We keep getting asked for the same thing by integrators who load rows of big machine tools: two large six-axis robots that share one long floor track and each move on their own. I want our own 12 m robot track with two carriages. Each carries 1,500 kg, robot and tool included, with the centre of mass up to 1 m above the robot's foot. Top speed is 1 m/s, reached in half a second, about three moves a minute over two shifts. With one carriage parked, the other should work over at least 7 m and return within 0.1 mm when it comes from the same side.

The robot's foot takes eight M24 bolts on a 780 mm circle, each 10° from one of four 20 mm H7 pins at 90°. One robot sits low, its foot at most 460 mm above the floor. The other needs 500 to 650 mm. Each robot brings a 24 mm motor cable and a 9 mm data cable. Keep the track within 1.5 m wide and 13.5 m long, and everything on the carriages except the robots below 1.2 m. The floor is 250 mm concrete, up to 15 mm out of level, with dust, swarf and some coolant. Nothing over 7 m long gets through the doors, and the crane lifts 2 t. Supply is 380 V three-phase, 6 kW rated for both drives; the cabinet stands apart. Cells are assessed to ISO 10218-2, so a loaded carriage at full speed with a dead drive must still be caught, at the ends and against the other carriage.

We'll sell about 40 a year. Making cost should stay under €45,000 without robots and cabinet. We have a general steel and machining works with turning, milling, sheet metal, welding and painting, and the usual foundries, forges, heat treaters, gear cutters, extruders and plastics moulders within reach.

---

**1. What the track has to carry and stop**

I estimate the carriages at 380 kg (low robot) and 550 kg (raised robot). The heavier one moves 2,050 kg loaded. Half a second to 1 m/s is 2 m/s², so it needs 2,050 × 2 = 4.1 kN plus friction. At 1 m/s it holds 1,025 J, or about 1,100 J with the motor's rotor. That crash, not the robot's weight, sizes the ends.

**2. One bed for both robots, cables inside it**

Separate rails for each carriage, so that they could pass, would take about 2.6 m of floor against 1.5 m allowed. So both carriages run on the same rails and cannot pass each other. A cable chain outside each beam would lie over the feet and block their jack bolts. Both chains therefore lie side by side between the beams, in the 680 mm gap, one toward each end.

**3. A bed that comes through the door in two pieces**

- Each section is 6 m long: two S355 hollow beams, 240 × 160 × 10, joined by S235 cross members. A welded section weighs about 1.2 t, of which the beams are 695 kg and the floor pan 178 kg.
- A casting would need a 6 m pattern for 80 sections a year, which works against the cost aim. Open I-beams would twist, because the jack bolts stand 105 mm outboard of the rails.
- Feet stand every 780 mm. With a whole loaded carriage (20.1 kN) on one beam at mid-span, it sags 20,100 × 780³ / (48 × 210,000 × 57.7 × 10⁶) = 0.02 mm.
- Each foot has a jack bolt and two studs, with 35 mm of lift left above the drawn height.
- At the splice, four M16 bolts and two 16 mm dowels sit in lugs outside the beams, where a tool reaches them. Keys tie the inner faces and the floor.
- The rails' joints lie at least 945 mm from the splice and are staggered from side to side. One rack segment bridges the splice by 500 mm each way.

**4. Rack and pinion, one drive on each carriage**

A 63 mm ball screw with 40 mm lead would need 1,500 rpm. Over 12 m it whips at about 120 rpm. A belt stretches with its length, and each carriage would need its own. A fixed rack serves both carriages and is equally stiff everywhere.

- The rack is module 3, helical and hardened. The 30-tooth pinion moves 300 mm a turn.
- A 3 kW servo (14.3 Nm rated, 40 Nm peak) drives a 10:1 planetary gearbox. Thrust is 14.3 × 10 × 0.95 / 0.0477 = 2.8 kN rated and 8.0 kN peak, against 4.1 kN needed.
- One second at 4.1 kN in every 20 s averages 0.9 kN RMS, before friction.
- The gearbox output must pass 380 Nm at peak. Its bearings also take about 8.5 kN sideways and 2.8 kN axially from the teeth, 94 mm below its flange.
- Motor and gearbox stand upright in line. The 1.2 m height limit allows it, and it saves a right-angle gearbox.
- The gearbox sits on a slotted plate with 3 mm of movement each way. Two push screws set the mesh, and a guide bar keeps the plate square.

**5. Carriages that resist tipping**

Six size 45 ball blocks carry each carriage. Those on either side of the robot are 850 mm apart. If the raised robot hits the end at 33 m/s², it pulls 1,500 × 33 = 50 kN, 1.17 m above the buffers. That lifts the inner pair by 50 × 1.17 / 0.85 = 69 kN, or 34 kN a block and 8.6 kN on each M10 screw, before weight helps.

The deck is 25 mm S355 plate. The low robot stands on four 12 mm pads, 414 mm above the floor. Its weight bends the deck by about 0.5 mm between the rails if only 850 mm of its length works. It shifts as the arm swings, so this is where the carriage is softest. The raised robot stands on a welded pedestal of crossed 12 mm webs, at 564 mm.

**6. Catching a runaway**

- Two polyurethane buffers at each end, 80 mm long, take 2 × 740 = 1,480 J over 44 mm, a third more than the crash brings. At 60 mm long they would take 1,120 J, only 2 % in hand, which is too little while the carriages' weights are estimates. As linear springs they peak at 2 × 740 / 0.044 = 34 kN each when fully squeezed.
- The end plate's ear bends above its upper screw: 34,000 × 135 / (158 × 25² / 6) = 279 MPa. S235 would yield, so the plate is S355, which yields at 345 MPa. Polyurethane stiffens as it is squeezed, so the maker's force curve must confirm the 34 kN before release.
- The 68 kN spreads over 64 foot studs, 1.1 kN each. With the bed raised 15 mm, 75 mm of each stud stands free below its washer, and it bends at 1,060 × 37.5 / 241 = 165 MPa. Tightening comes on top, so the studs' strength class has still to be set.
- Two loaded carriages meeting at full speed bring about 2,150 J with their rotors. Two cellular bumpers, 160 mm long, take 2 × 1,440 = 2,880 J. At 120 mm they would take 2,160 J, less than 1 % in hand. They are twice as long as they are wide, so a crash test must also show that they don't bow aside.
- Before that come software limits, an end sensor that brakes the drive 90 mm before the buffers, and a switch 25 mm before them on that carriage's own safety relay. Braked from the sensor on, a loaded carriage at full speed still brings about 400 J to the buffers, well within their 1,480 J. Laser spacing sensors open both relays 350 mm before contact, with the carriages still 510 mm apart. Braking takes 1,100 / 7,960 = 138 mm, plus 30 mm of delay, so two carriages need about 2 × 168 = 336 mm. That leaves only 14 mm on an assumed delay, which must be worked out from the chosen sensor, relay and drive; the bumpers take any overrun.

**7. Keeping the cable loop inside the bed**

A 200 mm bend radius gives the 24 mm cable 8.3 diameters. With the chain's moving end at the carriage's end face, the loop would stand 184 mm past the end plate at the buffers. I put it 235 mm in, on a welded stand. With 88 links the loop then stops 24 mm inside the plate's outer face, in an open notch, and still 2 mm inside it with the buffers fully squeezed. Past the middle, the upper run sags onto flanged rollers.

**8. Swarf, coolant and grease**

Folded covers close the rails from outside and above, and a Z-shaped strip covers the rack. Blocks have end wipers. A pump on each carriage feeds six blocks and a felt wheel on the rack, which fills a seven-outlet distributor.

**9. How it is made at 40 a year**

- *Frames:* sawn tube and laser-cut plate, welded, straightened and stress-relieved at 600 °C. Rail seats, rack seats, flanges and key pads are then milled in one clamping on a portal mill, so they share one datum. Pads carry 3 mm of stock for this.
- *Decks:* laser-cut, welded and stress-relieved, then drilled and tapped; block and drive seats are milled 3 mm deep.
- *Covers, guards, light brackets:* laser-cut and folded. They need no tooling, which suits the cost aim.
- *End plates, keys, floor plates:* laser-cut, then drilled or tapped.
- *Drive plates, guide bars, adjusters:* C45, milled or drilled.
- *Bought:* rails, blocks, rack sets, gearboxes, motors, chains, rollers, buffers, pumps, sensors, boxes and plugs.

**10. Assembly and service**

1. Anchor the floor plates, set down the sections, dowel and bolt the splice, add the screws of the two feet behind the bolts' heads, level, then fit the keys.
2. Fit rails and racks. Set the racks for pitch before reaming their dowel holes.
3. Fit rollers and troughs. Slide on the blocks and lower the carriages onto them.
4. Lower each drive as a unit and set the backlash.
5. Fit pump, chain stand, stops and switches, then covers, end plates, chains and cables.

The pinion guard draws off inward. To lift out the raised carriage's gearbox, the chain stand must first be laid aside.

**11. Check against the brief**

| Target | Verdict |
|---|---|
| 12 m, two carriages | Met |
| 1,500 kg, mass 1 m up | Static load met: 7,360 × 164 / (850 × 25² / 6) = 14 MPa in the low deck, which yields at 345 MPa; rocking as the arm swings to be worked out from the robot's foot loads and tested |
| 1 m/s in 0.5 s, duty | Met by the motor: 8.0 kN peak for 4.1 kN; the gearbox is specified for 380 Nm and the pinion's side load, which its maker must confirm; the guides' life is to be tested |
| 7 m of work each | Met: 8.04 m within the software limits |
| 0.1 mm from one side | To be tested; gearbox play alone is 0.07 mm on reversal |
| Robot's foot pattern | Met on both: eight M24 on 780 mm, each 10° from one of four 20 mm H7 pin holes at 90° |
| Foot heights | Met: 414 mm for at most 460, and 564 mm for 500 to 650 |
| Robot cables | Room met: 24 and 9 mm in a chain 42 mm high inside; bend life at 8.3 diameters to be tested |
| 1.5 × 13.5 m | Met: 1.30 × 12.10 m over the nuts |
| Below 1.2 m | Met: 1.06 m at the motor cable |
| Floor 15 mm out of level | Met: 35 mm of lift |
| 250 mm concrete | Anchor pull to be worked out for the crash's lift, which acts 73 mm inboard of the anchors, then tested |
| 7 m pieces, 2 t lifts | Met: 6 m, about 1.2 t |
| 380 V, 6 kW | Met: two 3 kW motors |
| Dust, swarf, coolant | To be tested |
| Runaway caught, ISO 10218-2 | Energy met: 1,480 J for 1,100 J at the ends, 2,880 J for 2,150 J between the carriages; to be tested and assessed with the cell |
| €45,000 | Not costed; welded tube, folded sheet, standard guides and in-line drives serve it |

Still open: after a full crash the splice must be checked, and the buyer has yet to say whether that suits. Before release, its lugs must be worked out for the 34 kN that crosses them. The motor brake holds a carriage but is not meant to stop it.

design.py (build123d, millimetres) builds the pieces and their assembly, and ends with product, the parts list, where each made piece names the folder of its shop programs. Its other words: bodies: what moves as one, the first standing still; joins: how the copies of a body hold; joints: a tree, each at 0 in the pose drawn; stops: copies that meet at the end of a range; couples: gears, screws, belts and cables; followers: pushed along until they touch; cables: drawn only; order: each copy with the way it comes from, and how far; show: about six seconds of the product at work; stands: false if it is held, hung or bolted down; mounted: what a wall, door or bench holds; slings: cloth or cord fast to two bodies; yearly: how many are made in a year; spec: the ratings, loads, sizes and flows of such a product; drives: what moves each axis; tools: tool points with their payload. Part 1 of 4:

FILE: design.py
"""Heavy-duty floor track for six-axis robots: a 12 m bed in two sections, with two rack-driven carriages.

x runs across the bed, away from the rack; y along it, from the splice toward carriage B.
On a carriage, v is measured inward from its drive end.
"""

import math
from functools import cache

from build123d import *


SIDES = (-1, 1)
A, B = ENDS = (-1, 1)  # each carriage is named by the end of the bed that it parks at
CLEAR = {4: 4.5, 5: 5.5, 6: 6.6, 8: 9, 10: 11, 12: 13.5, 16: 18, 20: 22}  # ISO 273 clearance holes

# Bed section
SECTION, BED_HALF = 6000, 500
BEAM_W, BEAM_H, BEAM_Z = 160, 240, 55
BEAM_WALL, BEAM_R = 10, 15
BEAM_TOP, BEAM_IN = BEAM_Z + BEAM_H, BED_HALF - BEAM_W
FLANGE_T, LUG_W, LUG_Z, LUG_TOP = 20, 66, 72, 238
BEAM_L = SECTION - 2 * FLANGE_T
END_BOLTS = [(430, 145), (430, 255)]
SPLICE_X, SPLICE_LOW, SPLICE_HIGH, LUG_R = 533, 112, 200, 5
SPLICE_BOLTS = [(SPLICE_X, SPLICE_LOW), (SPLICE_X, SPLICE_HIGH)]
SPLICE_DOWEL, SPLICE_DOWEL_Z = 16, (SPLICE_LOW + SPLICE_HIGH) / 2  # a dowel in each lug locates one section on the other
RIB_T, RIB_L = 10, 90
MEMBER_W, MEMBER_H, MEMBER_WALL, MEMBER_R, VENT = 120, 80, 5, 8, 8
END_MEMBER_W, END_MEMBER_H, END_MEMBER_TOP = 150, 50, 125
END_MEMBER_Y = END_MEMBER_W / 2 + 3  # from a section's end: only the faced flanges meet at the splice
END_PAN_Y, END_PAN_L, END_PAN_GAP = 132, 152, 8
END_PAN_HOLES = [(x, y) for x in (-305, 305) for y in (-3, 58)]
PAN_T, PAN_TOP, PAN_W = 6, 150, 676
PAD_T, KEY_T = 12, 10
SIDE_PAD, SIDE_PAD_Z, SIDE_PAD_HOLES = 70, 240, (-18, 18)
FLOOR_PAD_W, FLOOR_PAD_L, FLOOR_PAD_HOLES = 150, 60, (-50, 0, 50)
PAD_Y = 55  # from a section's end to the screws of its splice keys

# Levelling feet
FEET, FOOT_PITCH = 8, 780
FOOT_FIRST = (SECTION - (FEET - 1) * FOOT_PITCH) / 2
FOOT_YS = [FOOT_FIRST + k * FOOT_PITCH for k in range(FEET)]
SOLE_L, SOLE_W, SOLE_T, SOLE_Z = 170, 76, 20, 60
GUSSET_T, GUSSET_H, GUSSET_TOP, GUSSET_TOE, GUSSET_EYE = 12, 110, 26, 32, 20
JACK_X, STUD_Y, STUD_L, JACK_L = 45, 46, 140, 110
FLOOR_PLATE_L, FLOOR_PLATE_W, FLOOR_PLATE_T, FLOOR_PLATE_R = 250, 150, 20, 15
ANCHOR_D, ANCHOR_X, ANCHOR_Y = 22, 118, 98  # for M16 chemical anchors
PAN_START = FOOT_FIRST - MEMBER_W / 2
PAN_L = SECTION - 2 * PAN_START

# Size 45 profile rails (ISO 12090) on shouldered seats
SEAT_W, SEAT_H, SEAT_STOCK = 60, 15, 20
SEAT_TOP = BEAM_TOP + SEAT_H
RAIL_X, RAIL_W, RAIL_H, RAIL_PITCH = 440, 45, 38, 105
RAIL_SEAT_HOLES = 19
RAIL_SEAT_L = RAIL_SEAT_HOLES * RAIL_PITCH
LONG_RAIL, SHORT_RAIL = 33, 24  # holes; the joints miss those of the seats, the splice and the other side
RAIL_RUNS = {-1: [LONG_RAIL] * 2 + [SHORT_RAIL] * 2, 1: [SHORT_RAIL] * 2 + [LONG_RAIL] * 2}
RAIL_BORE, RAIL_BORE_DEPTH, CAP_T, CAP_GRIP = 20, 17, 4, 0.08
BLOCK_W, BLOCK_H, BLOCK_L, BLOCK_STEEL, BLOCK_GAP, BLOCK_HOLES, SEAL_T = 86, 70, 130, 97, 9.5, 60, 5
NIPPLE_Z, SEAL_HOLES = 52, [(-32, 30), (32, 30)]

# Module 3 helical rack, right hand, 300 mm to a turn of the pinion
MODULE, TOOTH_PITCH, PRESSURE, BACKLASH = 3, 10, 20, 0.2
HELIX = math.acos(math.pi * MODULE / TOOTH_PITCH)
PINION_TEETH, FELT_TEETH = 30, 18
PINION_R, FELT_R = (z * TOOTH_PITCH / (2 * math.pi) for z in (PINION_TEETH, FELT_TEETH))
RACK_L, RACK_SIZE, RACK_HOLE_PITCH, RACK_HOLE_X, RACK_DOWEL, RACK_BORE_DEPTH = 1000, 29, 125, 9, 35, 9
RACK_BACK = -359
RACK_END_GAP = 15  # from each half rack to its end plate
PITCH_X = RACK_BACK + RACK_SIZE - MODULE
RACK_SEAT_L, RACK_SEAT_LEDGE = 2000, 20  # the ledge stops 3 short of the pinion's tips
GUARD_HOLE_X, GUARD_HOLE_PITCH = -23, 500
RACK_GUARD = [(-35, 1), (-5, 1), (-5, 32), (30, 32)]  # mid-line of the sheet, from the rack's back and the seat's top

# Rail covers
SHEET_T, BRACKET_T, HEAVY_T = 2, 4, 6
COVER_TOP, COVER_W, COVER_SIDE, COVER_LIP, COVER_GAP = 440, 80, 195, 20, 1
LONG_COVER, SHORT_COVER = 1765, 1235
COVERS = [SHORT_COVER, LONG_COVER, LONG_COVER, SHORT_COVER]
COVER_YS = [sum(COVERS[:k]) + length / 2 for k, length in enumerate(COVERS)]
COVER_JOINTS = sorted({end * sum(COVERS[:k]) for end in ENDS for k in range(len(COVERS))})
COVER_SCREWS = {LONG_COVER: (-840, -280, 280, 840), SHORT_COVER: (-570, 0, 570)}
COVER_SCREW_Z, TOP_SCREW_XS, TOP_SCREW_Y = 260, (444, 470), 16
STRAP_X, STRAP_W, STRAP_L = sum(TOP_SCREW_XS) / 2, 50, 56
COVER = [(1, -COVER_SIDE), (1, -1), (3 - COVER_W, -1), (3 - COVER_W, -COVER_LIP)]  # mid-line, from the beam's face and the cover's top
COVER_BRACKET = [(3, -38), (3, -3), (30, -3)]
COVER_BRACKET_Z = 412

# End plates and buffers
END_T, END_Z, EAR_W, END_R = 25, 60, 180, 8
END_HALF = BED_HALF + SHEET_T
BUFFER_D, BUFFER_L, BUFFER_X, BUFFER_Z = 70, 80, 393, 390  # a pair takes a third more than the 1,100 J of a loaded carriage at full speed, unbraked
STRIKER_D, STRIKER_T, STRIKER_HOLES = 72, 8, (-18, 18)  # covers a buffer's face

# Cable chains and troughs. Past the middle an upper run sags onto flanged rollers, which stand low enough for the carriages to pass
CHAIN_W, CHAIN_H, CHAIN_PITCH, CHAIN_R, CHAIN_LINKS, CHAIN_SIDE = 190, 54, 70, 200, 88, 14
CHAIN_X = {A: 150, B: -100}
CHAIN_FIXED_Y, CHAIN_SCREWS = 340, (18, 48)
CHAIN_END_V = 235  # the moving end lies over the deck, not at its edge, so that at the buffers the loop stays within the end plate
CHAIN_SCREW_X = (CHAIN_W - CHAIN_SIDE) / 2
SEPARATOR_T, SEPARATOR_L = 2, 16  # in every second link, they keep each cable in its lane
LOWER_Z = PAN_TOP + CHAIN_H / 2
UPPER_Z = LOWER_Z + 2 * CHAIN_R
OPEN_LINKS = [k + n for k in range(7, 60, 5) for n in (0, 1)]  # chain A has these inner lids off
TROUGH_HALF, TROUGH_START, TROUGH_L, TROUGH_HOLE_X = 100, 700, 2510, 22
TROUGH_WALL = [(1, 100), (1, 1), (35, 1)]
TROUGH_HOLES, TROUGH_END_HOLES = [(k - 1.5) * FOOT_PITCH for k in range(4)], [(20, 42), (20, 74)]
ROLLER_D, ROLLER_FLANGE, ROLLER_L, ROLLER_Z = 40, 64, 214, 270
ROLLER_YS = {A: (-600, 370, 1150, 1950), B: (600, -370, -900, -1450)}  # the posts' screws miss the cross members
POST, POST_W, POST_HOLES = [(0, ROLLER_Z - PAN_TOP + 20), (0, 2), (34, 2)], 90, [(22, -35), (22, 35)]

# Wiring on the bed
TERMINAL_AT, TERMINAL_SIZE, TERMINAL_LUG, TERMINAL_HOLE, GLAND_L = (-270, -630), (130, 420, 100), 222, 90, 22
PORT_PITCH, PORT_L, PORT_Z = 45, 14, {A: 27, B: 73}  # one row of sockets and glands for each end
PORTS = {A: ["bed earth", "switch", "sensor", "spacing", "pump", "earth", "encoder", "brake", "power"],
         B: ["bed earth", "switch", "sensor", "power", "brake", "encoder", "earth", "pump", "spacing"]}
PLUGS = {"power": (23, 60), "brake": (17, 45), "encoder": (17, 45)} | dict.fromkeys(("switch", "sensor", "pump", "spacing"), (12, 40))  # thread and length
LANES = {"power": (-62, 14), "brake": (-40, 8), "encoder": (-22, 8), "data": (-4, 9), "robot": (20, 24), "earth": (42, 6), "pump": (56, 6), "spacing": (70, 5)}  # across a chain, and diameter
EARTH_X, EARTH_Y, EARTH_V, BOSS_D, BOSS_H = -260, FOOT_FIRST, 300, 20, 12  # earth bosses on the floor pans and the decks
EARTH_ASIDE = 50  # from the earth lead's lane to its boss on a deck
LUG_T, LUG_L, EARTH_WASHER = 1.5, 22, (6.4, 11, 0.7)
TRUNK_HOLES = [(x, y) for x in (-20, 20) for y in (-20, 20)]

# Limit switch and end sensor at each end
SWITCH_Y, SWITCH_Z, SWITCH_PLATE_T, SWITCH_PLATE_W, SWITCH_PLATE_H = 5860, 300, 6, 56, 130
SWITCH_HOLES, SWITCH_PLATE_HOLES = [(-15, -30), (15, -30), (-15, -75), (15, -75)], [(-17, -112), (17, -112)]
LEVER_X, LEVER_L, LEVER_ROLLER = 52, 55, 17
SENSOR_Y, SENSOR_X, SENSOR_Z, SENSOR_TOP, SENSOR_BRACKET_W, SENSOR_HOLES = 5800, 35, 316, 341, 40, (-60, -85)
SENSOR_BRACKET, SENSOR_HOLE = [(2, -98), (2, -2), (55, -2)], 18.5
CAM_X, CAM_W, CAM_HOLES = 300, 76, (-24, 24)
CAM_RAMP, CAM_RISE, CAM_DROP = 35, 22, 31  # the ramp leads the switch's roller in under the carriage
CAM = [(-2, 25), (-2, CAM_RISE - CAM_DROP), (CAM_RISE / math.tan(math.radians(CAM_RAMP)) - 2, -CAM_DROP), (170, -CAM_DROP)]  # mid-line, from the carriage plate's lower edge

# Spacing sensors: under its inner end, each carriage looks at the blank half of the other's bracket
SPACING_X, SPACING_DROP, SPACING_INSET, SPACING_W, SPACING_HOLE_V = 35, 28, 25, 150, 1340
SPACING_BRACKET, SPACING_HOLES = [(-2, -52), (-2, -2), (-42, -2)], [(-28, -62), (-28, 62)]

# Carriages
DRIVE_END = {A: 5470, B: 5145}  # from the splice
PLATE_L, PLATE_W, PLATE_T = 1460, 980, 25
SKIM, SKIM_R = 3, 5  # seats of the blocks and the drive are milled so deep after welding
PLATE_Z = SEAT_TOP + BLOCK_H - SKIM
DECK = PLATE_Z + PLATE_T
ROBOT_V, BLOCK_SPAN = {A: 980, B: 940}, 850
BLOCK_VS = (130, ROBOT_V[B] - BLOCK_SPAN / 2, ROBOT_V[B] + BLOCK_SPAN / 2)
BLOCK_BORE, BLOCK_BORE_DEPTH = 18, 10
BLOCK_SEAT_W, BLOCK_SEAT_L = 105, 150  # in from the plate's edge
DRIVE_SEAT_X, DRIVE_SEAT_W, DRIVE_SEAT_L, DRIVE_SEAT = -255, 250, 295, DECK - SKIM
FEED_V, FEED_HOLE = 115, 14  # where a grease line drops to its block
BUMPER_X, BUMPER_Z, BUMPER_D, BUMPER_POST_T, BUMPER_POST_H = 330, 450, 80, 20, 90
BUMPER_L = 160  # the pair takes a third more than the 2,150 J of two loaded carriages that meet at full speed
PEDESTAL, PEDESTAL_R, PEDESTAL_T, PEDESTAL_HOLE, WEB_H, WEB_T = 960, 300, 20, 420, 130, 12
WEB_X, WEB_V, WEB_RIB = 275, 260, 100
WINDOW_W, WINDOW_H, WINDOW_R = 130, 60, 20  # lets cables into the pedestal, and swarf and coolant out

# Robot seat, alike on both carriages: 8 x M24 in four pairs on a 780 circle, and a 20 H7 pin hole within each pair, for a heavy six-axis robot's foot
ROBOT_PCD, ROBOT_PAIR, LOCATING_PIN = 780, 10, 20  # each bolt lies so many degrees from its pin
ROBOT_TURN = {A: 45, B: 0}  # where the first pad lies, from +x
ROBOT_PAD, PEDESTAL_PAD_L, PEDESTAL_PAD_W, SEAT_PAD_T = 180, 300, 125, 12

# Drive: 3 kW servo on a 10:1 planetary gearbox, on a sliding plate
DRIVE_X, DRIVE_V, DRIVE_HOLE = PITCH_X + PINION_R, 130, 128
DRIVE_PLATE_W, DRIVE_PLATE_L, DRIVE_PLATE_T, DRIVE_SLOT = 170, 250, 19.5, 6
DRIVE_SCREWS = [(x, v) for x in (-50, 0, 50) for v in (-102, 102)]
PILOT, PILOT_PLAY, GEARBOX_PCD, MOTOR_PCD = 130, 0.04, 200, 165  # IEC 60072 flange FF165 at the motor
GEARBOX_Z, GEARBOX_H, GEARBOX_FLANGE, GEARBOX_FLANGE_T, GEARBOX_D, GEARBOX_RING_TOP = DRIVE_SEAT + DRIVE_PLATE_T, 210, 166, 15, 172, 115
ADAPTER_Z, ADAPTER_CORNER = GEARBOX_H - 40, 21  # the flange's screws pass the motor adapter's corners
RATIO, SUN_D, OUTPUT_D, PINION_H, PINION_FACE = 10, 13.5, 40, 82, 30
PINION_HUB, PINION_GRIP = 65, 0.04  # shrunk on warm (P6 on k6): friction alone carries 1.5 to 4 times the peak torque
MOTOR_Z, MOTOR_SIZE, MOTOR_L, MOTOR_FLANGE_T, MOTOR_SHAFT = GEARBOX_Z + GEARBOX_H, 150, 280, 12, 32
POWER_SOCKET, BRAKE_SOCKET, ENCODER_SOCKET = (106, 0, 290), (94, 0, 62), (30, 0, 302)
HUB_SCREW, ELBOW = (25, -9, GEARBOX_H - 20), (20, 50)
KEY_W, KEY_H, KEY_L, KEY_Z = 12, 8, 70, 42  # DIN 6885 A
END_WASHER_D, END_WASHER_T, LOCK_WASHER = 55, 10, (13, 19.5, 2.5)
ADJUSTER_X, ADJUSTER_W, ADJUSTER_L, ADJUSTER_H, ADJUSTER_HOLES, PUSH_HOLES, PUSH_L = -175, 25, 130, 25, (-18, 18), (-48, 48), 60
PUSH_Z = 13
GUIDE_X, GUIDE_W, GUIDE_L, GUIDE_H, GUIDE_HOLES = -220, 30, 120, 20, (-35, 35)
GUIDE_V = DRIVE_V + (DRIVE_PLATE_L + GUIDE_W) / 2
FELT_X, FELT_V, FELT_FACE, FELT_PLAY, FELT_WASHER = PITCH_X + FELT_R, 320, 28, 0.2, (6.4, 18, 1.6)
PINION_GUARD_X, PINION_GUARD_V, PINION_GUARD_L, PINION_GUARD_HOLES = -221, 210, 320, [(26, -140), (26, 140)]
PINION_GUARD = [(38, -1), (0, -1), (0, -94), (-111, -94)]
GUARD_END = [(1, 0), (1, -95), (-111, -95), (-111, -72), (-105, -72), (-105, -24), (-127, -24), (-127, 0)]  # 3 to 5 clear of the rack and its guard
SKIRT_X, SKIRT, SKIRT_HOLES = -353, [(-26, -1), (0, -1), (0, -24)], [(-16, -140), (-16, 140)]
MOTOR_TORQUE, MOTOR_PEAK, MOTOR_RPM, EFFICIENCY = 14.3, 40, 2000, 0.95

# Chain bracket, lubrication and junction box
BRACKET_W, BRACKET_BACK_W, BRACKET_PLATE_T, SHELF_GUSSET, SHELF_GUSSET_X = 220, 120, 10, 50, 30
SHELF_L = CHAIN_PITCH  # it carries the end link only: at the buffers the next one bends down
BRACKET_ASIDE = 40  # the shelf overhangs its stand, which clears the pump on A and the drive's seat on B
BRACKET_X = {end: CHAIN_X[end] + end * BRACKET_ASIDE for end in ENDS}
BRACKET_FOOT_W, BRACKET_FOOT_L, BRACKET_FOOT_V = 140, 80, CHAIN_END_V + 5
BRACKET_HOLES = [(x, 20) for x in (-51, -17, 17, 51)]  # from the foot's middle
SHELF_TOP, BRACKET_Z = UPPER_Z - CHAIN_H / 2, DECK + BRACKET_PLATE_T
BRACKET_H = SHELF_TOP - BRACKET_PLATE_T - BRACKET_Z
PUMP_X, PUMP_V, PUMP_Z, PUMP_SIZE, PUMP_H, TANK_D, TANK_H = 300, 240, 455, 130, 145, 124, 105
PUMP_OUTLET, PUMP_SOCKET, PUMP_STUB, PUMP_ELBOW = 20, 50, 12, (12, 30)  # under the pump
PUMP_BRACKET, PUMP_BRACKET_W = [(-48, 3), (-3, 3), (-3, 190)], 140
PUMP_FOOT_HOLES, PUMP_HOLES = [(-32, -50), (-32, 50)], [(y, z) for y in (-45, 45) for z in (30, 115)]
DISTRIBUTOR_AT, DISTRIBUTOR_SIZE, DISTRIBUTOR_HOLES = (110, 385), (130, 30, 24), (-55, 55)
BOX_AT, BOX_SIZE, BOX_WALL = (10, 500), (260, 80, 290), 2  # its back is 440 from the robot's axis, clear of the foot
BOX_HOLES = [(x, y) for x in (-80, 80) for y in (-20, 20)]
BOX_SEAM, HOOD_X, HOOD_Z, HOOD_SIZE, DATA_Z, BOX_SOCKET_L = -45, -88, 100, (50, 70, 100), 190, 24
SOCKET_AT, SOCKET_SIZE, SOCKET_HOLES = (-45, 386), (150, 80, 60), [(-63, 28), (63, -28)]  # for a robot on carriage B
SOCKET_GLANDS = {"robot": (-35, 10), "data": (-59, -22)}

TRUNKS = [
    ("Control plug", 9, [(-520, -125), (-700, -128), (-680, -730), (-750, -1160), (-990, -1670), (-1235, -2190), (-1400, -2560), (-1520, -2940), (-1620, -3400)]),
    ("Feedback plug", 12, [(-520, -108), (-730, -130), (-880, -640), (-895, -1370), (-825, -1960), (-790, -2340), (-845, -3080), (-790, -3350), (-740, -3550), (-820, -3950)]),
    ("Cabinet plug", 12, [(-520, -55), (-790, -160), (-835, -640), (-820, -1320), (-770, -1980), (-690, -2870), (-665, -3160), (-665, -3630), (-680, -4000)]),
    ("Cabinet plug B", 12, [(-520, -38), (-810, -150), (-850, -710), (-840, -1590), (-780, -2480), (-705, -2870), (-685, -3320), (-705, -3580), (-740, -4020)]),
]
ROBOT_TRAIL = [(-620, -80), (-750, -190), (-855, -590), (-935, -1130), (-1050, -1810), (-1135, -2300), (-1245, -2710), (-1360, -3020), (-1520, -3400)]
ROBOT_TRAILS = {
    "robot": {A: ROBOT_TRAIL, B: [(-350, 45), (-480, 45)]},  # those of carriage B end beside the splice
    "data": {A: [*[(x + 14, y - 14) for x, y in ROBOT_TRAIL[:-1]], (-1460, -3400)], B: [(-350, 100), (-480, 100)]},
}
ROBOT_DROP = {"robot": 168, "data": 195}  # from the splice to where each rises through the bed
CABINET_PLUGS = {"Cabinet plug": (32, 0), "Cabinet plug B": (32, 70), "Feedback plug": (26, 0), "Control plug": (26, 120), "Robot plug": (44, 0), "Robot data plug": (22, 0)}  # diameter and key angle
CABINET_PLUG_L = 90

# Travel from buffer to buffer; the controller's limits lie inside it
REACH = SECTION - BUFFER_L - STRIKER_T
OUTWARD = {end: REACH - DRIVE_END[end] for end in ENDS}
TRAVEL = 2 * (REACH - PLATE_L) - BUMPER_L  # of each carriage, with the other one parked at its buffers
INWARD = {end: TRAVEL - OUTWARD[end] for end in ENDS}
ON_BASE = (Align.CENTER, Align.CENTER, Align.MIN)
UNDER_BASE = (Align.CENTER, Align.CENTER, Align.MAX)


# Places and sketches that several pieces share

def lying(x, y, z, heading=0):
    return Location((x, y, z), (0, 0, heading))


def standing(x, y, z, heading=0):
    """A flat piece on edge: its own Y points up, its own X along the heading."""
    c, s = math.cos(math.radians(heading)), math.sin(math.radians(heading))
    return Location(Plane((x, y, z), x_dir=(c, s, 0), z_dir=(s, -c, 0)))


def facing(x, y, z, way):
    """A round piece with its own Z along the way."""
    return Location(Plane((x, y, z), z_dir=way))


def outward(side):
    return 0 if side > 0 else 180


def along(end, v):
    """The bed's y of a place on a carriage."""
    return end * (DRIVE_END[end] - v)


def corners(pcd):
    return [(sx * pcd / math.sqrt(8), sy * pcd / math.sqrt(8)) for sx in SIDES for sy in SIDES]


def polar(r, angle):
    return r * math.cos(math.radians(angle)), r * math.sin(math.radians(angle))


def spread(count, pitch):
    return [(k - (count - 1) / 2) * pitch for k in range(count)]


def bore(places, d, depth, way=(0, 0, 1)):
    """Holes of that depth, whose mouths lie at the places and open along the way."""
    return [Solid.make_cylinder(d / 2, depth, Plane(p, z_dir=-Vector(way))) for p in places]


def folded(line, t):
    """Section in XZ of a sheet t thick along a mid-line with sharp corners; the inner radius is t."""
    points = [Vector(p) for p in line]
    normals = [Vector(a.Y - b.Y, b.X - a.X).normalized() for a, b in zip(points, points[1:])]
    shifts = [normals[0], *((a + b) / (1 + a.dot(b)) for a, b in zip(normals, normals[1:])), normals[-1]]
    with BuildSketch(Plane.XZ) as section:
        Polygon(*[p - s * t / 2 for p, s in zip(points, shifts)], *[p + s * t / 2 for p, s in zip(points, shifts)][::-1], align=None)
        for p, shift, before, after in zip(points[1:], shifts[1:], normals, normals[1:]):
            inward = shift * math.copysign(t / 2, before.cross(after).Z)
            fillet(section.vertices().sort_by_distance(p + inward)[0], t)
            fillet(section.vertices().sort_by_distance(p - inward)[0], 2 * t)
    return section.sketch


def flat_plate(w, l, t, holes=(), r=0):
    """A rectangular plate on z = 0 with through holes (x, y, d)."""
    with BuildPart() as plate:
        with BuildSketch():
            RectangleRounded(w, l, r) if r else Rectangle(w, l)
            for x, y, d in holes:
                with Locations((x, y)):
                    Circle(d / 2, mode=Mode.SUBTRACT)
        extrude(amount=t)
    return plate.part


def web(outline, t, holes=()):
    """A plate about z = 0 with through holes (x, y, d)."""
    with BuildPart() as plate:
        with BuildSketch():
            Polygon(*outline, align=None)
            for x, y, d in holes:
                with Locations((x, y)):
                    Circle(d / 2, mode=Mode.SUBTRACT)
        extrude(amount=t / 2, both=True)
    return plate.part


def tube(w, h, wall, r, length):
    """Rectangular hollow section along Y."""
    with BuildPart() as section:
        with BuildSketch(Plane.XZ):
            RectangleRounded(w, h, r)
            RectangleRounded(w - 2 * wall, h - 2 * wall, r - wall, mode=Mode.SUBTRACT)
        extrude(amount=length / 2, both=True)
    return section.part


def turned(*profile):
    """A solid of revolution about Z through (radius, z)."""
    with BuildPart() as solid:
        with BuildSketch(Plane.XZ):
            Polygon(*profile, align=None)
        revolve(axis=Axis.Z)
    return solid.part


def ring(inner, outer, h):
    return turned((inner / 2, 0), (outer / 2, 0), (outer / 2, h), (inner / 2, h))


# The welded bed sections

def make_beam():
    """The flanges shut both its ends, so it is vented underneath for welding and stress relief"""
    axis_z = BEAM_Z + BEAM_H / 2
    with BuildPart() as beam:
        add(tube(BEAM_W, BEAM_H, BEAM_WALL, BEAM_R, BEAM_L))
        cover_screws = [(BEAM_W / 2, y + s - SECTION / 2, COVER_SCREW_Z - axis_z) for y, length in zip(COVER_YS, COVERS) for s in COVER_SCREWS[length]]
        add(bore(cover_screws, 6, BEAM_WALL, (1, 0, 0)), mode=Mode.SUBTRACT)
        # Every beam is tapped for the switches at both ends, so that all four are alike
        switch_screws = [(SWITCH_Y + y, SWITCH_Z + z) for y, z in SWITCH_PLATE_HOLES] + [(SENSOR_Y, SENSOR_Z + z) for z in SENSOR_HOLES]
        add(bore([(-BEAM_W / 2, end * (y - SECTION / 2), z - axis_z) for end in ENDS for y, z in switch_screws], 6, BEAM_WALL, (-1, 0, 0)), mode=Mode.SUBTRACT)
        add(bore([(0, 0, -BEAM_H / 2)], VENT, BEAM_WALL, (0, 0, -1)), mode=Mode.SUBTRACT)
    return beam.part


def make_beam_flange():
    """Closes a beam's end. The tapped holes take the end plate, the lug the splice's bolts and dowel."""
    toe = BED_HALF + LUG_W
    with BuildPart() as flange:
        with BuildSketch() as outline:
            Polygon((BEAM_IN, BEAM_Z), (BED_HALF, BEAM_Z), (BED_HALF, LUG_Z), (toe, LUG_Z), (toe, LUG_TOP), (BED_HALF, LUG_TOP), (BED_HALF, BEAM_TOP), (BEAM_IN, BEAM_TOP), align=None)
            fillet(outline.vertices().group_by(Axis.X)[-1], LUG_R)
            with Locations(*END_BOLTS):
                Circle(20 / 2, mode=Mode.SUBTRACT)
            with Locations(*SPLICE_BOLTS):
                Circle(CLEAR[16] / 2, mode=Mode.SUBTRACT)
            with Locations((SPLICE_X, SPLICE_DOWEL_Z)):
                Circle(SPLICE_DOWEL / 2, mode=Mode.SUBTRACT)
        extrude(amount=FLANGE_T / 2, both=True)
    return flange.part


def make_flange_rib():
    return web([(0, 0), (LUG_W - 6, 0), (LUG_W - 6, 10), (10, RIB_L), (0, RIB_L)], RIB_T)


def member(w, h, taps=()):
    """The beams shut both its ends, so it is vented underneath for welding"""
    with BuildPart() as section:
        add(tube(w, h, MEMBER_WALL, MEMBER_R, 2 * BEAM_IN))
        add(bore([(0, 0, -h / 2)], VENT, MEMBER_WALL, (0, 0, -1)), mode=Mode.SUBTRACT)
        if taps:
            add(bore([(x, y, h / 2) for x, y in taps], 6, MEMBER_WALL), mode=Mode.SUBTRACT)
    return section.part


def make_cross_member():
    return member(MEMBER_W, MEMBER_H)


def make_end_member():
    """Its +X looks toward the section's end."""
    return member(END_MEMBER_W, END_MEMBER_H, [(END_MEMBER_Y - END_PAN_Y + y, x) for x, y in END_PAN_HOLES])


def trough_places(end):
    return [lying(CHAIN_X[end] + side * TROUGH_HALF, end * (TROUGH_START + (k + 0.5) * TROUGH_L), PAN_TOP, outward(side)) for side in SIDES for k in range(2)]


def post_places():
    """The posts' feet turn in under the roller, except where the chain's lower run lies there."""
    return [lying(CHAIN_X[end] + side * (ROLLER_L + BRACKET_T) / 2, y, PAN_TOP, outward(side if y * end > 0 else -side)) for end in ENDS for y in ROLLER_YS[end] for side in SIDES]


def trough_screws():
    return [place * Pos(TROUGH_HOLE_X, y, SHEET_T) for end in ENDS for place in trough_places(end) for y in TROUGH_HOLES]


def post_screws():
    return [place * Pos(x, y, BRACKET_T) for place in post_places() for x, y in POST_HOLES]


def fixed_end_screws(end):
    return [Pos(CHAIN_X[end] + side * CHAIN_SCREW_X, end * (CHAIN_FIXED_Y + y), PAN_TOP + CHAIN_H) for side in SIDES for y in CHAIN_SCREWS]


def terminal_screws():
    return [Pos(TERMINAL_AT[0], TERMINAL_AT[1] + side * TERMINAL_LUG, PAN_TOP + BRACKET_T) for side in SIDES]


def floor_pan(end):
    screws = [place.position for place in trough_screws() + post_screws() + fixed_end_screws(end) + terminal_screws()]
    holes = [(p.X, p.Y - end * SECTION / 2, 6) for p in screws if p.Y * end > 0]
    if end == A:  # the supply cables drop from the terminal box to the floor
        holes.append((TERMINAL_AT[0], TERMINAL_AT[1] + SECTION / 2, TERMINAL_HOLE))
    return flat_plate(PAN_W, PAN_L, PAN_T, holes)


def make_floor_pan_a():
    return floor_pan(A)


def make_floor_pan_b():
    return floor_pan(B)


def make_end_pan():
    """Closes the floor at a free end of the bed, round the floor pad; its +Y looks toward the end plate."""
    with BuildPart() as pan:
        with BuildSketch():
            RectangleRounded(PAN_W, END_PAN_L, 3)
            with Locations((0, END_PAN_Y - PAD_Y)):
                RectangleRounded(FLOOR_PAD_W + 2 * END_PAN_GAP, FLOOR_PAD_L + 2 * END_PAN_GAP, 3, mode=Mode.SUBTRACT)
            with Locations(*END_PAN_HOLES):
                Circle(CLEAR[6] / 2, mode=Mode.SUBTRACT)
        extrude(amount=SHEET_T)
    return pan.part


def seat(back, edge, length):
    """A flat bar along Y with a seat milled from x = 0 to its edge; the rest stands as the datum shoulder."""
    with BuildPart() as bar:
        with BuildSketch(Plane.XZ):
            Polygon((back, 0), (edge, 0), (edge, SEAT_H), (0, SEAT_H), (0, SEAT_STOCK), (back, SEAT_STOCK), align=None)
        extrude(amount=length / 2, both=True)
    return bar.part


def make_rail_seat():
    with BuildPart() as strip:
        add(seat((RAIL_W - SEAT_W) / 2, (RAIL_W + SEAT_W) / 2, RAIL_SEAT_L))
        add(bore([(RAIL_W / 2, y, SEAT_H) for y in spread(RAIL_SEAT_HOLES, RAIL_PITCH)], 12, SEAT_H), mode=Mode.SUBTRACT)
    return strip.part


def rack_seat_dowels():
    return [(RACK_HOLE_X, y + side * RACK_DOWEL) for y in spread(2, RACK_L) for side in SIDES]


def make_rack_seat():
    screws = [(RACK_HOLE_X, y) for y in spread(RACK_SEAT_L // RACK_HOLE_PITCH, RACK_HOLE_PITCH)]
    with BuildPart() as strip:
        add(seat(RACK_SEAT_LEDGE - SEAT_W, RACK_SEAT_LEDGE, RACK_SEAT_L))
        add(bore([(x, y, SEAT_H) for x, y in screws + rack_seat_dowels()], 8, SEAT_H), mode=Mode.SUBTRACT)
        add(bore([(GUARD_HOLE_X, y, SEAT_STOCK) for y in spread(4, GUARD_HOLE_PITCH)], 6, SEAT_STOCK), mode=Mode.SUBTRACT)
    return strip.part


def make_side_pad():
    return flat_plate(SIDE_PAD, SIDE_PAD, PAD_T, [(0, y, 10) for y in SIDE_PAD_HOLES])


def make_floor_pad():
    return flat_plate(FLOOR_PAD_W, FLOOR_PAD_L, PAD_T, [(x, 0, 10) for x in FLOOR_PAD_HOLES])


def make_side_key():
    return flat_plate(2 * PAD_Y + SIDE_PAD, SIDE_PAD, KEY_T, [(end * PAD_Y, y, CLEAR[10]) for end in ENDS for y in SIDE_PAD_HOLES], 3)


def make_floor_key():
    return flat_plate(FLOOR_PAD_W, 2 * PAD_Y + FLOOR_PAD_L, KEY_T, [(x, end * PAD_Y, CLEAR[10]) for end in ENDS for x in FLOOR_PAD_HOLES], 3)


# Feet: a jack bolt lifts the sole off the floor plate, two studs hold it down

def make_foot_sole():
    x = JACK_X - SOLE_W / 2
    return flat_plate(SOLE_W, SOLE_L, SOLE_T, [(x, 0, 16), (x, -STUD_Y, CLEAR[16]), (x, STUD_Y, CLEAR[16])])


def make_foot_gusset():
    """Its eye lies in line with the lower splice bolt, and lets a long bit through."""
    return web([(0, 0), (SOLE_W, 0), (SOLE_W, GUSSET_TOE), (GUSSET_TOP, GUSSET_H), (0, GUSSET_H)], GUSSET_T, [(SPLICE_X - BED_HALF, SPLICE_LOW - SOLE_Z, GUSSET_EYE)])


def make_floor_plate():
    studs = [(JACK_X - FLOOR_PLATE_W / 2, side * STUD_Y, 16) for side in SIDES]
    anchors = [(ANCHOR_X - FLOOR_PLATE_W / 2, side * ANCHOR_Y, ANCHOR_D) for side in SIDES]
    return flat_plate(FLOOR_PLATE_W, FLOOR_PLATE_L, FLOOR_PLATE_T, studs + anchors, FLOOR_PLATE_R)


def make_end_plate():
    """With the carriage at its buffers, a chain's loop stands in its notch; its lugs repeat those of the beam flanges."""
    notch = END_HALF - EAR_W
    with BuildPart() as plate:
        with BuildSketch() as outline:
            half = [(END_HALF, END_Z), (END_HALF, COVER_TOP), (notch, COVER_TOP), (notch, PAN_TOP)]
            Polygon(*half, *[(-x, y) for x, y in half[::-1]], align=None)
            fillet(outline.vertices(), END_R)
            with Locations(*[(side * BED_HALF, (LUG_Z + LUG_TOP) / 2) for side in SIDES]):
                RectangleRounded(2 * LUG_W, LUG_TOP - LUG_Z, LUG_R)
            for side in SIDES:
                with Locations(*[(side * x, z) for x, z in END_BOLTS]):
                    Circle(CLEAR[20] / 2, mode=Mode.SUBTRACT)
                with Locations(*[(side * x, z) for x, z in SPLICE_BOLTS]):
                    Circle(CLEAR[16] / 2, mode=Mode.SUBTRACT)
                with Locations((side * BUFFER_X, BUFFER_Z)):
                    Circle(CLEAR[12] / 2, mode=Mode.SUBTRACT)
                with Locations(*[(side * x, COVER_BRACKET_Z) for x in TOP_SCREW_XS]):
                    Circle(6 / 2, mode=Mode.SUBTRACT)
        extrude(amount=END_T / 2, both=True)
    return plate.part


# Sheet metal on the bed

def cover(length):
    with BuildPart() as sheet:
        extrude(folded(COVER, SHEET_T), amount=(length - COVER_GAP) / 2, both=True)
        add(bore([(SHEET_T, y, COVER_SCREW_Z - COVER_TOP) for y in COVER_SCREWS[length]], CLEAR[6], SHEET_T, (1, 0, 0)), mode=Mode.SUBTRACT)
        add(bore([(x - BED_HALF, end * (length / 2 - TOP_SCREW_Y), 0) for x in TOP_SCREW_XS for end in ENDS], CLEAR[5], SHEET_T), mode=Mode.SUBTRACT)
    return sheet.part


def make_long_cover():
    return cover(LONG_COVER)


def make_short_cover():
    return cover(SHORT_COVER)


def make_cover_strap():
    """Ties two covers together from below"""
    return flat_plate(STRAP_W, STRAP_L, HEAVY_T, [(x - STRAP_X, end * TOP_SCREW_Y, 5) for x in TOP_SCREW_XS for end in ENDS], 3)


def make_cover_bracket():
    with BuildPart() as bracket:
        extrude(folded(COVER_BRACKET, HEAVY_T), amount=STRAP_W / 2, both=True)
        add(bore([(TOP_SCREW_Y, x - STRAP_X, 0) for x in TOP_SCREW_XS], 5, HEAVY_T), mode=Mode.SUBTRACT)
        add(bore([(HEAVY_T, x - STRAP_X, COVER_BRACKET_Z - COVER_TOP + SHEET_T) for x in TOP_SCREW_XS], CLEAR[6], HEAVY_T, (1, 0, 0)), mode=Mode.SUBTRACT)
    return bracket.part


def make_rack_guard():
    with BuildPart() as guard:
        extrude(folded(RACK_GUARD, SHEET_T), amount=(RACK_SEAT_L - COVER_GAP) / 2, both=True)
        add(bore([(GUARD_HOLE_X, y, SHEET_T) for y in spread(4, GUARD_HOLE_PITCH)], CLEAR[6], SHEET_T), mode=Mode.SUBTRACT)
    return guard.part


def make_trough_wall():
    with BuildPart() as wall:
        extrude(folded(TROUGH_WALL, SHEET_T), amount=(TROUGH_L - COVER_GAP) / 2, both=True)
        add(bore([(TROUGH_HOLE_X, y, SHEET_T) for y in TROUGH_HOLES], CLEAR[6], SHEET_T), mode=Mode.SUBTRACT)
        add(bore([(SHEET_T, end * (TROUGH_L / 2 - y), z) for end in ENDS for y, z in TROUGH_END_HOLES], CLEAR[6], SHEET_T, (1, 0, 0)), mode=Mode.SUBTRACT)
    return wall.part


def make_roller_post():
    with BuildPart() as post:
        extrude(folded(POST, BRACKET_T), amount=POST_W / 2, both=True)
        add(bore([(x, y, BRACKET_T) for x, y in POST_HOLES], CLEAR[6], BRACKET_T), mode=Mode.SUBTRACT)
        add(bore([(BRACKET_T / 2, 0, ROLLER_Z - PAN_TOP)], CLEAR[8], BRACKET_T, (1, 0, 0)), mode=Mode.SUBTRACT)
    return post.part


def make_switch_plate():
    """Its origin lies on the switch lever's axis."""
    with BuildPart() as plate:
        with BuildSketch():
            RectangleRounded(SWITCH_PLATE_W, SWITCH_PLATE_H, 4, align=(Align.CENTER, Align.MAX))
            with Locations(*SWITCH_HOLES):
                Circle(5 / 2, mode=Mode.SUBTRACT)
            with Locations(*SWITCH_PLATE_HOLES):
                Circle(CLEAR[6] / 2, mode=Mode.SUBTRACT)
        extrude(amount=SWITCH_PLATE_T)
    return plate.part


def make_sensor_bracket():
    with BuildPart() as bracket:
        extrude(folded(SENSOR_BRACKET, BRACKET_T), amount=SENSOR_BRACKET_W / 2, both=True)
        add(bore([(SENSOR_X, 0, 0)], SENSOR_HOLE, BRACKET_T), mode=Mode.SUBTRACT)
        add(bore([(BRACKET_T, 0, z) for z in SENSOR_HOLES], CLEAR[6], BRACKET_T, (1, 0, 0)), mode=Mode.SUBTRACT)
    return bracket.part


# Carriages

def block_screws():
    return [(side * RAIL_X + x, v + y) for side in SIDES for v in BLOCK_VS for x in spread(2, BLOCK_HOLES) for y in spread(2, BLOCK_HOLES)]


def feed_way(v):
    """Each block's grease nipple looks toward the distributor."""
    return math.copysign(1, DISTRIBUTOR_AT[1] - v)


def guard_screws():
    return [(at + x, PINION_GUARD_V + v) for at, holes in ((PINION_GUARD_X, PINION_GUARD_HOLES), (SKIRT_X, SKIRT_HOLES)) for x, v in holes]


def robot_pins(end):
    """About the robot's axis."""
    return [polar(ROBOT_PCD / 2, ROBOT_TURN[end] + 90 * k) for k in range(4)]


def robot_bolts(end):
    """About the robot's axis; the first two belong to the first pad."""
    return [polar(ROBOT_PCD / 2, ROBOT_TURN[end] + 90 * k + side * ROBOT_PAIR) for k in range(4) for side in SIDES]


def spacing_screws():
    return [(x, PLATE_L - SPACING_INSET + v) for v, x in SPACING_HOLES]


def bracket_screws(end):
    return [(BRACKET_X[end] + x, BRACKET_FOOT_V + v) for x, v in BRACKET_HOLES]


def plate_taps(end):
    """Tapped holes through a carriage plate: (x, v, thread)."""
    taps = [(DRIVE_X + x, DRIVE_V + v, 10) for x, v in DRIVE_SCREWS]
    taps += [(ADJUSTER_X, DRIVE_V + v, 10) for v in ADJUSTER_HOLES] + [(GUIDE_X + x, GUIDE_V, 10) for x in GUIDE_HOLES]
    taps += [(x, v, 6) for x, v in guard_screws() + spacing_screws()] + [(FELT_X, FELT_V, 12)]
    taps += [(PUMP_X + x, PUMP_V + v, 8) for x, v in PUMP_FOOT_HOLES] + [(DISTRIBUTOR_AT[0] + x, DISTRIBUTOR_AT[1], 6) for x in DISTRIBUTOR_HOLES]
    taps += [(x, v, 10) for x, v in bracket_screws(end)]
    if end == A:
        return taps + [(BOX_AT[0] + x, BOX_AT[1] + v, 6) for x, v in BOX_HOLES] + [(x, ROBOT_V[A] + v, 24) for x, v in robot_bolts(A)]
    return taps + [(SOCKET_AT[0] + x, SOCKET_AT[1] + v, 6) for x, v in SOCKET_HOLES]


def plate_pins(end):
    """The robot's locating pins go on through the pads into carriage plate A: (x, v)."""
    return [(x, ROBOT_V[A] + v) for x, v in robot_pins(A)] if end == A else []


def carriage_plate(end):
    """Its origin is the middle of the drive end's lower edge."""
    with BuildPart() as plate:
        with BuildSketch():
            with Locations((0, -end * PLATE_L / 2)):
                RectangleRounded(PLATE_W, PLATE_L, 10)
            with Locations((DRIVE_X, -end * DRIVE_V)):
                Circle(DRIVE_HOLE / 2, mode=Mode.SUBTRACT)
            with Locations(*[(side * RAIL_X, -end * (v + feed_way(v) * FEED_V)) for side in SIDES for v in BLOCK_VS], (-end * SPACING_X, -end * SPACING_HOLE_V)):
                Circle(FEED_HOLE / 2, mode=Mode.SUBTRACT)
            for x, v, d in plate_taps(end) + [(x, v, LOCATING_PIN) for x, v in plate_pins(end)]:
                with Locations((x, -end * v)):
                    Circle(d / 2, mode=Mode.SUBTRACT)
        extrude(amount=PLATE_T)
        with BuildSketch():
            with Locations(*[(side * PLATE_W / 2, -end * v) for side in SIDES for v in BLOCK_VS]):
                RectangleRounded(2 * BLOCK_SEAT_W, BLOCK_SEAT_L, SKIM_R)
        extrude(amount=SKIM, mode=Mode.SUBTRACT)
        with BuildSketch(Plane.XY.offset(PLATE_T)):
            with Locations((DRIVE_SEAT_X, 0)):
                RectangleRounded(DRIVE_SEAT_W, 2 * DRIVE_SEAT_L, SKIM_R)
        extrude(amount=-SKIM, mode=Mode.SUBTRACT)
        with Locations(*[(x, -end * v, PLATE_T) for x, v in block_screws()]):
            CounterBoreHole(CLEAR[10] / 2, BLOCK_BORE / 2, BLOCK_BORE_DEPTH)
        add(bore([(CAM_X + x, 0, PLATE_T / 2) for x in CAM_HOLES], 6, 18, (0, end, 0)), mode=Mode.SUBTRACT)
        add(bore([(side * BUFFER_X + x, 0, BUFFER_Z - PLATE_Z) for side in SIDES for x in STRIKER_HOLES], 8, 18, (0, end, 0)), mode=Mode.SUBTRACT)
    return plate.part


def make_carriage_plate_a():
    return carriage_plate(A)


def make_carriage_plate_b():
    return carriage_plate(B)


def seat_pad(end, w, l):
    """The first of a robot's four pads, about its locating pin."""
    x0, y0 = robot_pins(end)[0]
    return flat_plate(w, l, SEAT_PAD_T, [(x - x0, y - y0, 24) for x, y in robot_bolts(end)[:2]] + [(0, 0, LOCATING_PIN)], 6)


def make_robot_pad():
    return seat_pad(A, ROBOT_PAD, ROBOT_PAD)


def make_striker():
    """Round, so that it passes under the rail cover's lip"""
    head, _ = FLAT_HEADS[8]
    with BuildPart() as striker:
        Cylinder(STRIKER_D / 2, STRIKER_T, align=ON_BASE)
        with Locations(*[(x, 0, STRIKER_T) for x in STRIKER_HOLES]):
            CounterSinkHole(CLEAR[8] / 2, head / 2, counter_sink_angle=90)
    return striker.part


def make_spacing_bracket():
    """One half holds this carriage's spacing sensor, the other is the target of the opposite one"""
    with BuildPart() as bracket:
        extrude(folded(SPACING_BRACKET, BRACKET_T), amount=SPACING_W / 2, both=True)
        add(bore([(0, -SPACING_X, -SPACING_DROP)], SENSOR_HOLE, BRACKET_T, (1, 0, 0)), mode=Mode.SUBTRACT)
        add(bore([(x, y, 0) for x, y in SPACING_HOLES], CLEAR[6], BRACKET_T), mode=Mode.SUBTRACT)
    return bracket.part


def make_bumper_post():
    w = BUMPER_D / 2
    return web([(-w, 0), (w, 0), (w, BUMPER_POST_H), (-w, BUMPER_POST_H)], BUMPER_POST_T, [(0, BUMPER_Z - DECK, 12)])


def make_bumper_rib():
    return web([(0, 0), (60, 0), (60, 10), (10, BUMPER_POST_H - 15), (0, BUMPER_POST_H - 15)], RIB_T)

def make_pedestal_top():
    """Under each pad it is tapped and reamed in line with that pad."""
    holes = [(x, y, 24) for x, y in robot_bolts(B)] + [(x, y, LOCATING_PIN) for x, y in robot_pins(B)]
    return flat_plate(PEDESTAL, PEDESTAL, PEDESTAL_T, [(0, 0, PEDESTAL_HOLE), *holes], PEDESTAL_R)


def make_pedestal_pad():
    return seat_pad(B, PEDESTAL_PAD_W, PEDESTAL_PAD_L)


def pedestal_web(length):
    return web([(-length / 2, 0), (length / 2, 0), (length / 2, WEB_H), (-length / 2, WEB_H)], WEB_T)


def make_long_web():
    return pedestal_web(2 * (WEB_V + WEB_RIB) + WEB_T)


def make_cross_web():
    with BuildPart() as plate:
        add(pedestal_web(2 * WEB_X - WEB_T))
        with BuildSketch():
            with Locations((CHAIN_X[B], 0)):
                RectangleRounded(WINDOW_W, 2 * WINDOW_H, WINDOW_R)
        extrude(amount=WEB_T, both=True, mode=Mode.SUBTRACT)
    return plate.part


def make_pedestal_rib():
    return pedestal_web(WEB_RIB)


def make_drive_plate():
    """Centres the gearbox by its pilot, and slides toward the rack in its slots."""
    with BuildPart() as plate:
        with BuildSketch():
            RectangleRounded(DRIVE_PLATE_W, DRIVE_PLATE_L, 5)
            Circle(PILOT / 2, mode=Mode.SUBTRACT)
            with Locations(*corners(GEARBOX_PCD)):
                Circle(10 / 2, mode=Mode.SUBTRACT)
            with Locations(*DRIVE_SCREWS):
                SlotCenterToCenter(DRIVE_SLOT, CLEAR[10], mode=Mode.SUBTRACT)
        extrude(amount=DRIVE_PLATE_T)
        chamfer(plate.edges().filter_by(GeomType.CIRCLE).group_by(Axis.Z)[-1].sort_by(SortBy.RADIUS)[-1], 1)
    return plate.part


def make_adjuster_block():
    with BuildPart() as block:
        add(flat_plate(ADJUSTER_W, ADJUSTER_L, ADJUSTER_H, [(0, y, CLEAR[10]) for y in ADJUSTER_HOLES]))
        add(bore([(ADJUSTER_W / 2, y, PUSH_Z) for y in PUSH_HOLES], 10, ADJUSTER_W, (1, 0, 0)), mode=Mode.SUBTRACT)
    return block.part


def make_guide_bar():
    with BuildPart() as bar:
        Box(GUIDE_L, GUIDE_W, GUIDE_H, align=ON_BASE)
        with Locations(*[(x, 0, GUIDE_H) for x in GUIDE_HOLES]):
            CounterBoreHole(CLEAR[10] / 2, BLOCK_BORE / 2, BLOCK_BORE_DEPTH)
    return bar.part


def make_end_washer():
    r, hole = END_WASHER_D / 2, CLEAR[12] / 2
    return turned((hole, 0), (r, 0), (r, END_WASHER_T - 1), (r - 1, END_WASHER_T), (hole, END_WASHER_T))


def make_pinion_guard():
    """Shields the pinion and the felt wheel, and catches their drips"""
    with BuildPart() as guard:
        extrude(folded(PINION_GUARD, SHEET_T), amount=PINION_GUARD_L / 2, both=True)
        add(bore([(x, y, 0) for x, y in PINION_GUARD_HOLES], CLEAR[6], SHEET_T), mode=Mode.SUBTRACT)
    return guard.part


def make_guard_end():
    return web(GUARD_END, SHEET_T)


def make_guard_skirt():
    """Shuts the gap over the rack's guard; it stays on when the pinion guard is drawn off inward"""
    with BuildPart() as skirt:
        extrude(folded(SKIRT, SHEET_T), amount=PINION_GUARD_L / 2 + SHEET_T, both=True)
        add(bore([(x, y, 0) for x, y in SKIRT_HOLES], CLEAR[6], SHEET_T), mode=Mode.SUBTRACT)
    return skirt.part


def make_bracket_foot():
    """Its +Y looks toward the carriage's drive end."""
    return flat_plate(BRACKET_FOOT_W, BRACKET_FOOT_L, BRACKET_PLATE_T, [(x, -v, CLEAR[10]) for x, v in BRACKET_HOLES], 5)


def make_bracket_back():
    w = BRACKET_BACK_W / 2
    return web([(-w, 0), (w, 0), (w, BRACKET_H), (-w, BRACKET_H)], BRACKET_PLATE_T)


def make_bracket_shelf():
    return flat_plate(BRACKET_W, SHELF_L, BRACKET_PLATE_T, [(side * CHAIN_SCREW_X, y - SHELF_L / 2, 6) for side in SIDES for y in CHAIN_SCREWS], 5)


def make_bracket_gusset():
    return web([(0, 0), (10, 0), (SHELF_GUSSET, BRACKET_H - 10), (SHELF_GUSSET, BRACKET_H), (0, BRACKET_H)], BRACKET_PLATE_T)


def make_cam():
    """Its ramp leads the switch lever down; its long leg holds it there and covers the sensor, until the buffers are fully squeezed."""
    with BuildPart() as cam:
        extrude(folded(CAM, BRACKET_T), amount=CAM_W / 2, both=True)
        with BuildSketch(Plane.YZ):
            with Locations(*[(y, PLATE_T / 2) for y in CAM_HOLES]):
                SlotCenterToCenter(10, CLEAR[6], rotation=90)
        extrude(amount=-BRACKET_T, mode=Mode.SUBTRACT)
    return cam.part


def make_pump_bracket():
    with BuildPart() as bracket:
        extrude(folded(PUMP_BRACKET, HEAVY_T), amount=PUMP_BRACKET_W / 2, both=True)
        add(bore([(x, y, HEAVY_T) for x, y in PUMP_FOOT_HOLES], CLEAR[8], HEAVY_T), mode=Mode.SUBTRACT)
        add(bore([(0, y, PUMP_Z - DECK + z) for y, z in PUMP_HOLES], CLEAR[8], HEAVY_T, (1, 0, 0)), mode=Mode.SUBTRACT)
    return bracket.part


# Bought: guides and gearing

def rail_section(play=0):
    half = [(RAIL_W / 2, 0), (RAIL_W / 2, 12), (17, 17), (17, 22), (RAIL_W / 2, 27), (RAIL_W / 2, 33), (18, RAIL_H)]
    with BuildSketch(Plane.XZ) as section:
        Polygon(*half, *[(-x, z) for x, z in half[::-1]], align=None)
        if play:
            offset(amount=play, kind=Kind.INTERSECTION)
    return section.sketch


def rail(holes):
    with BuildPart() as bar:
        extrude(rail_section(), amount=holes * RAIL_PITCH / 2, both=True)
        with Locations(*[(0, y, RAIL_H) for y in spread(holes, RAIL_PITCH)]):
            CounterBoreHole(14 / 2, RAIL_BORE / 2, RAIL_BORE_DEPTH, RAIL_H)
    return bar.part


def make_rail():
    return rail(LONG_RAIL)


def make_short_rail():
    return rail(SHORT_RAIL)


def make_rail_cap():
    with BuildPart() as cap:
        Cylinder((RAIL_BORE + CAP_GRIP) / 2, CAP_T, align=UNDER_BASE)
    return cap.part


def make_block():
    """Its origin lies on the rail's base; the grease nipple looks along +Y."""
    with BuildPart() as block:
        with Locations((0, 0, BLOCK_GAP)):
            Box(BLOCK_W, BLOCK_STEEL, BLOCK_H - BLOCK_GAP, align=ON_BASE)
            Box(BLOCK_W - 2, BLOCK_L, BLOCK_H - BLOCK_GAP - 2, align=ON_BASE)
        with Locations(facing(0, BLOCK_L / 2, NIPPLE_Z, (0, 1, 0))):
            Cylinder(5, 18, align=ON_BASE)
        extrude(rail_section(0.04), amount=BLOCK_L, both=True, mode=Mode.SUBTRACT)
        add(bore([(x, y, BLOCK_H) for x in spread(2, BLOCK_HOLES) for y in spread(2, BLOCK_HOLES)], 10, 17), mode=Mode.SUBTRACT)
        for way in ENDS:
            add(bore([(x, way * BLOCK_L / 2, z) for x, z in SEAL_HOLES], 4, 10, (0, way, 0)), mode=Mode.SUBTRACT)
    return block.part


def make_block_seal():
    with BuildPart() as seal:
        with Locations((0, 0, BLOCK_GAP)):
            Box(BLOCK_W - 4, SEAL_T, BLOCK_H - BLOCK_GAP - 3, align=ON_BASE)
        extrude(rail_section(0.1), amount=SEAL_T, both=True, mode=Mode.SUBTRACT)
        add(bore([(0, SEAL_T / 2, NIPPLE_Z)], 11, SEAL_T, (0, 1, 0)), mode=Mode.SUBTRACT)
        add(bore([(x, SEAL_T / 2, z) for x, z in SEAL_HOLES], CLEAR[4], SEAL_T, (0, 1, 0)), mode=Mode.SUBTRACT)
    return seal.part


def rack(length):
    """Back on x = 0, teeth toward +X; a tooth gap lies at each end at half height. Its ends are square"""
    flank = math.tan(math.radians(PRESSURE)) / math.cos(HELIX)
    root, half = RACK_SIZE - 2.25 * MODULE, TOOTH_PITCH / 4
    lean = RACK_SIZE * math.tan(HELIX)
    gap = [(RACK_SIZE, -half - MODULE * flank), (root, 1.25 * MODULE * flank - half), (root, half - 1.25 * MODULE * flank), (RACK_SIZE, half + MODULE * flank)]
    teeth = [(x, y + at - lean / 2) for at in spread(length // TOOTH_PITCH + 3, TOOTH_PITCH) for x, y in gap]
    with BuildPart() as bar:
        with BuildSketch():
            Polygon((0, teeth[0][1]), *teeth, (0, teeth[-1][1]), align=None)
        extrude(amount=math.hypot(lean, RACK_SIZE), dir=(0, lean, RACK_SIZE))
        Box(4 * RACK_SIZE, length, 4 * RACK_SIZE, mode=Mode.INTERSECT)
        with Locations(*[(RACK_HOLE_X, y, RACK_SIZE) for y in spread(length // RACK_HOLE_PITCH, RACK_HOLE_PITCH)]):
            CounterBoreHole(10 / 2, 15 / 2, RACK_BORE_DEPTH, RACK_SIZE)
        add(bore([(RACK_HOLE_X, end * (length / 2 - RACK_DOWEL), RACK_SIZE) for end in ENDS], 8, RACK_SIZE), mode=Mode.SUBTRACT)
    return bar.part


def make_rack():
    return rack(RACK_L)


def half_rack(end):
    """Its outer end is cut off square, so that the end plate seats on the beam flanges alone."""
    with BuildPart() as bar:
        add(rack(RACK_L // 2))
        split(bisect_by=Plane((0, end * (RACK_L / 4 - RACK_END_GAP), 0), z_dir=(0, end, 0)), keep=Keep.BOTTOM)
    return bar.part


def make_half_rack():
    return half_rack(A)


def make_half_rack_b():
    return half_rack(B)


def helical_wheel(teeth, face):
    """Left-hand involute teeth from z = 0 up; at the rack's half height one tooth points along -X."""
    pitch_r = teeth * TOOTH_PITCH / (2 * math.pi)
    pressure = math.atan(math.tan(math.radians(PRESSURE)) / math.cos(HELIX))
    base, root, tip = pitch_r * math.cos(pressure), pitch_r - 1.25 * MODULE, pitch_r + MODULE
    twist = math.tan(HELIX) / pitch_r

    def point(tooth, r, side):
        roll = math.acos(base / max(r, base))
        half = (TOOTH_PITCH / 2 - BACKLASH) / (2 * pitch_r) + math.tan(pressure) - pressure - math.tan(roll) + roll
        angle = math.pi + twist * RACK_SIZE / 2 + 2 * math.pi * tooth / teeth + side * half
        return r * math.cos(angle), r * math.sin(angle)

    radii = [root + (tip - root) * k / 6 for k in range(7)]
    with BuildSketch() as outline:
        with BuildLine():
            for tooth in range(teeth):
                Spline(*[point(tooth, r, -1) for r in radii])
                Line(point(tooth, tip, -1), point(tooth, tip, 1))
                Spline(*[point(tooth, r, 1) for r in radii[::-1]])
                Line(point(tooth, root, 1), point(tooth + 1, root, -1))
        make_face()
    return Solid.extrude_linear_with_rotation(outline.face(), (0, 0, 0), (0, 0, face), -math.degrees(twist * face))


def make_pinion():
    with BuildPart() as pinion:
        add(helical_wheel(PINION_TEETH, PINION_FACE))
        Cylinder(PINION_HUB / 2, PINION_H, align=ON_BASE)
        with Locations((0, 0, PINION_H)):
            CounterSinkHole((OUTPUT_D - PINION_GRIP) / 2, OUTPUT_D / 2 + 1, counter_sink_angle=90)
        Box(OUTPUT_D / 2 + 3.3, KEY_W, PINION_H, align=(Align.MIN, Align.CENTER, Align.MIN), mode=Mode.SUBTRACT)
    return pinion.part


def make_pinion_key():
    """It stands where it lies in the output shaft, with z = 0 at the pinion's lower face."""
    with BuildPart() as key:
        with BuildSketch(Plane.YZ.offset(OUTPUT_D / 2 - 5)):
            with Locations((0, KEY_Z)):
                SlotOverall(KEY_L, KEY_W, rotation=90)
        extrude(amount=KEY_H)
    return key.part


def make_felt_wheel():
    with BuildPart() as wheel:
        add(helical_wheel(FELT_TEETH, FELT_FACE))
        Hole(12.1 / 2)
    return wheel.part
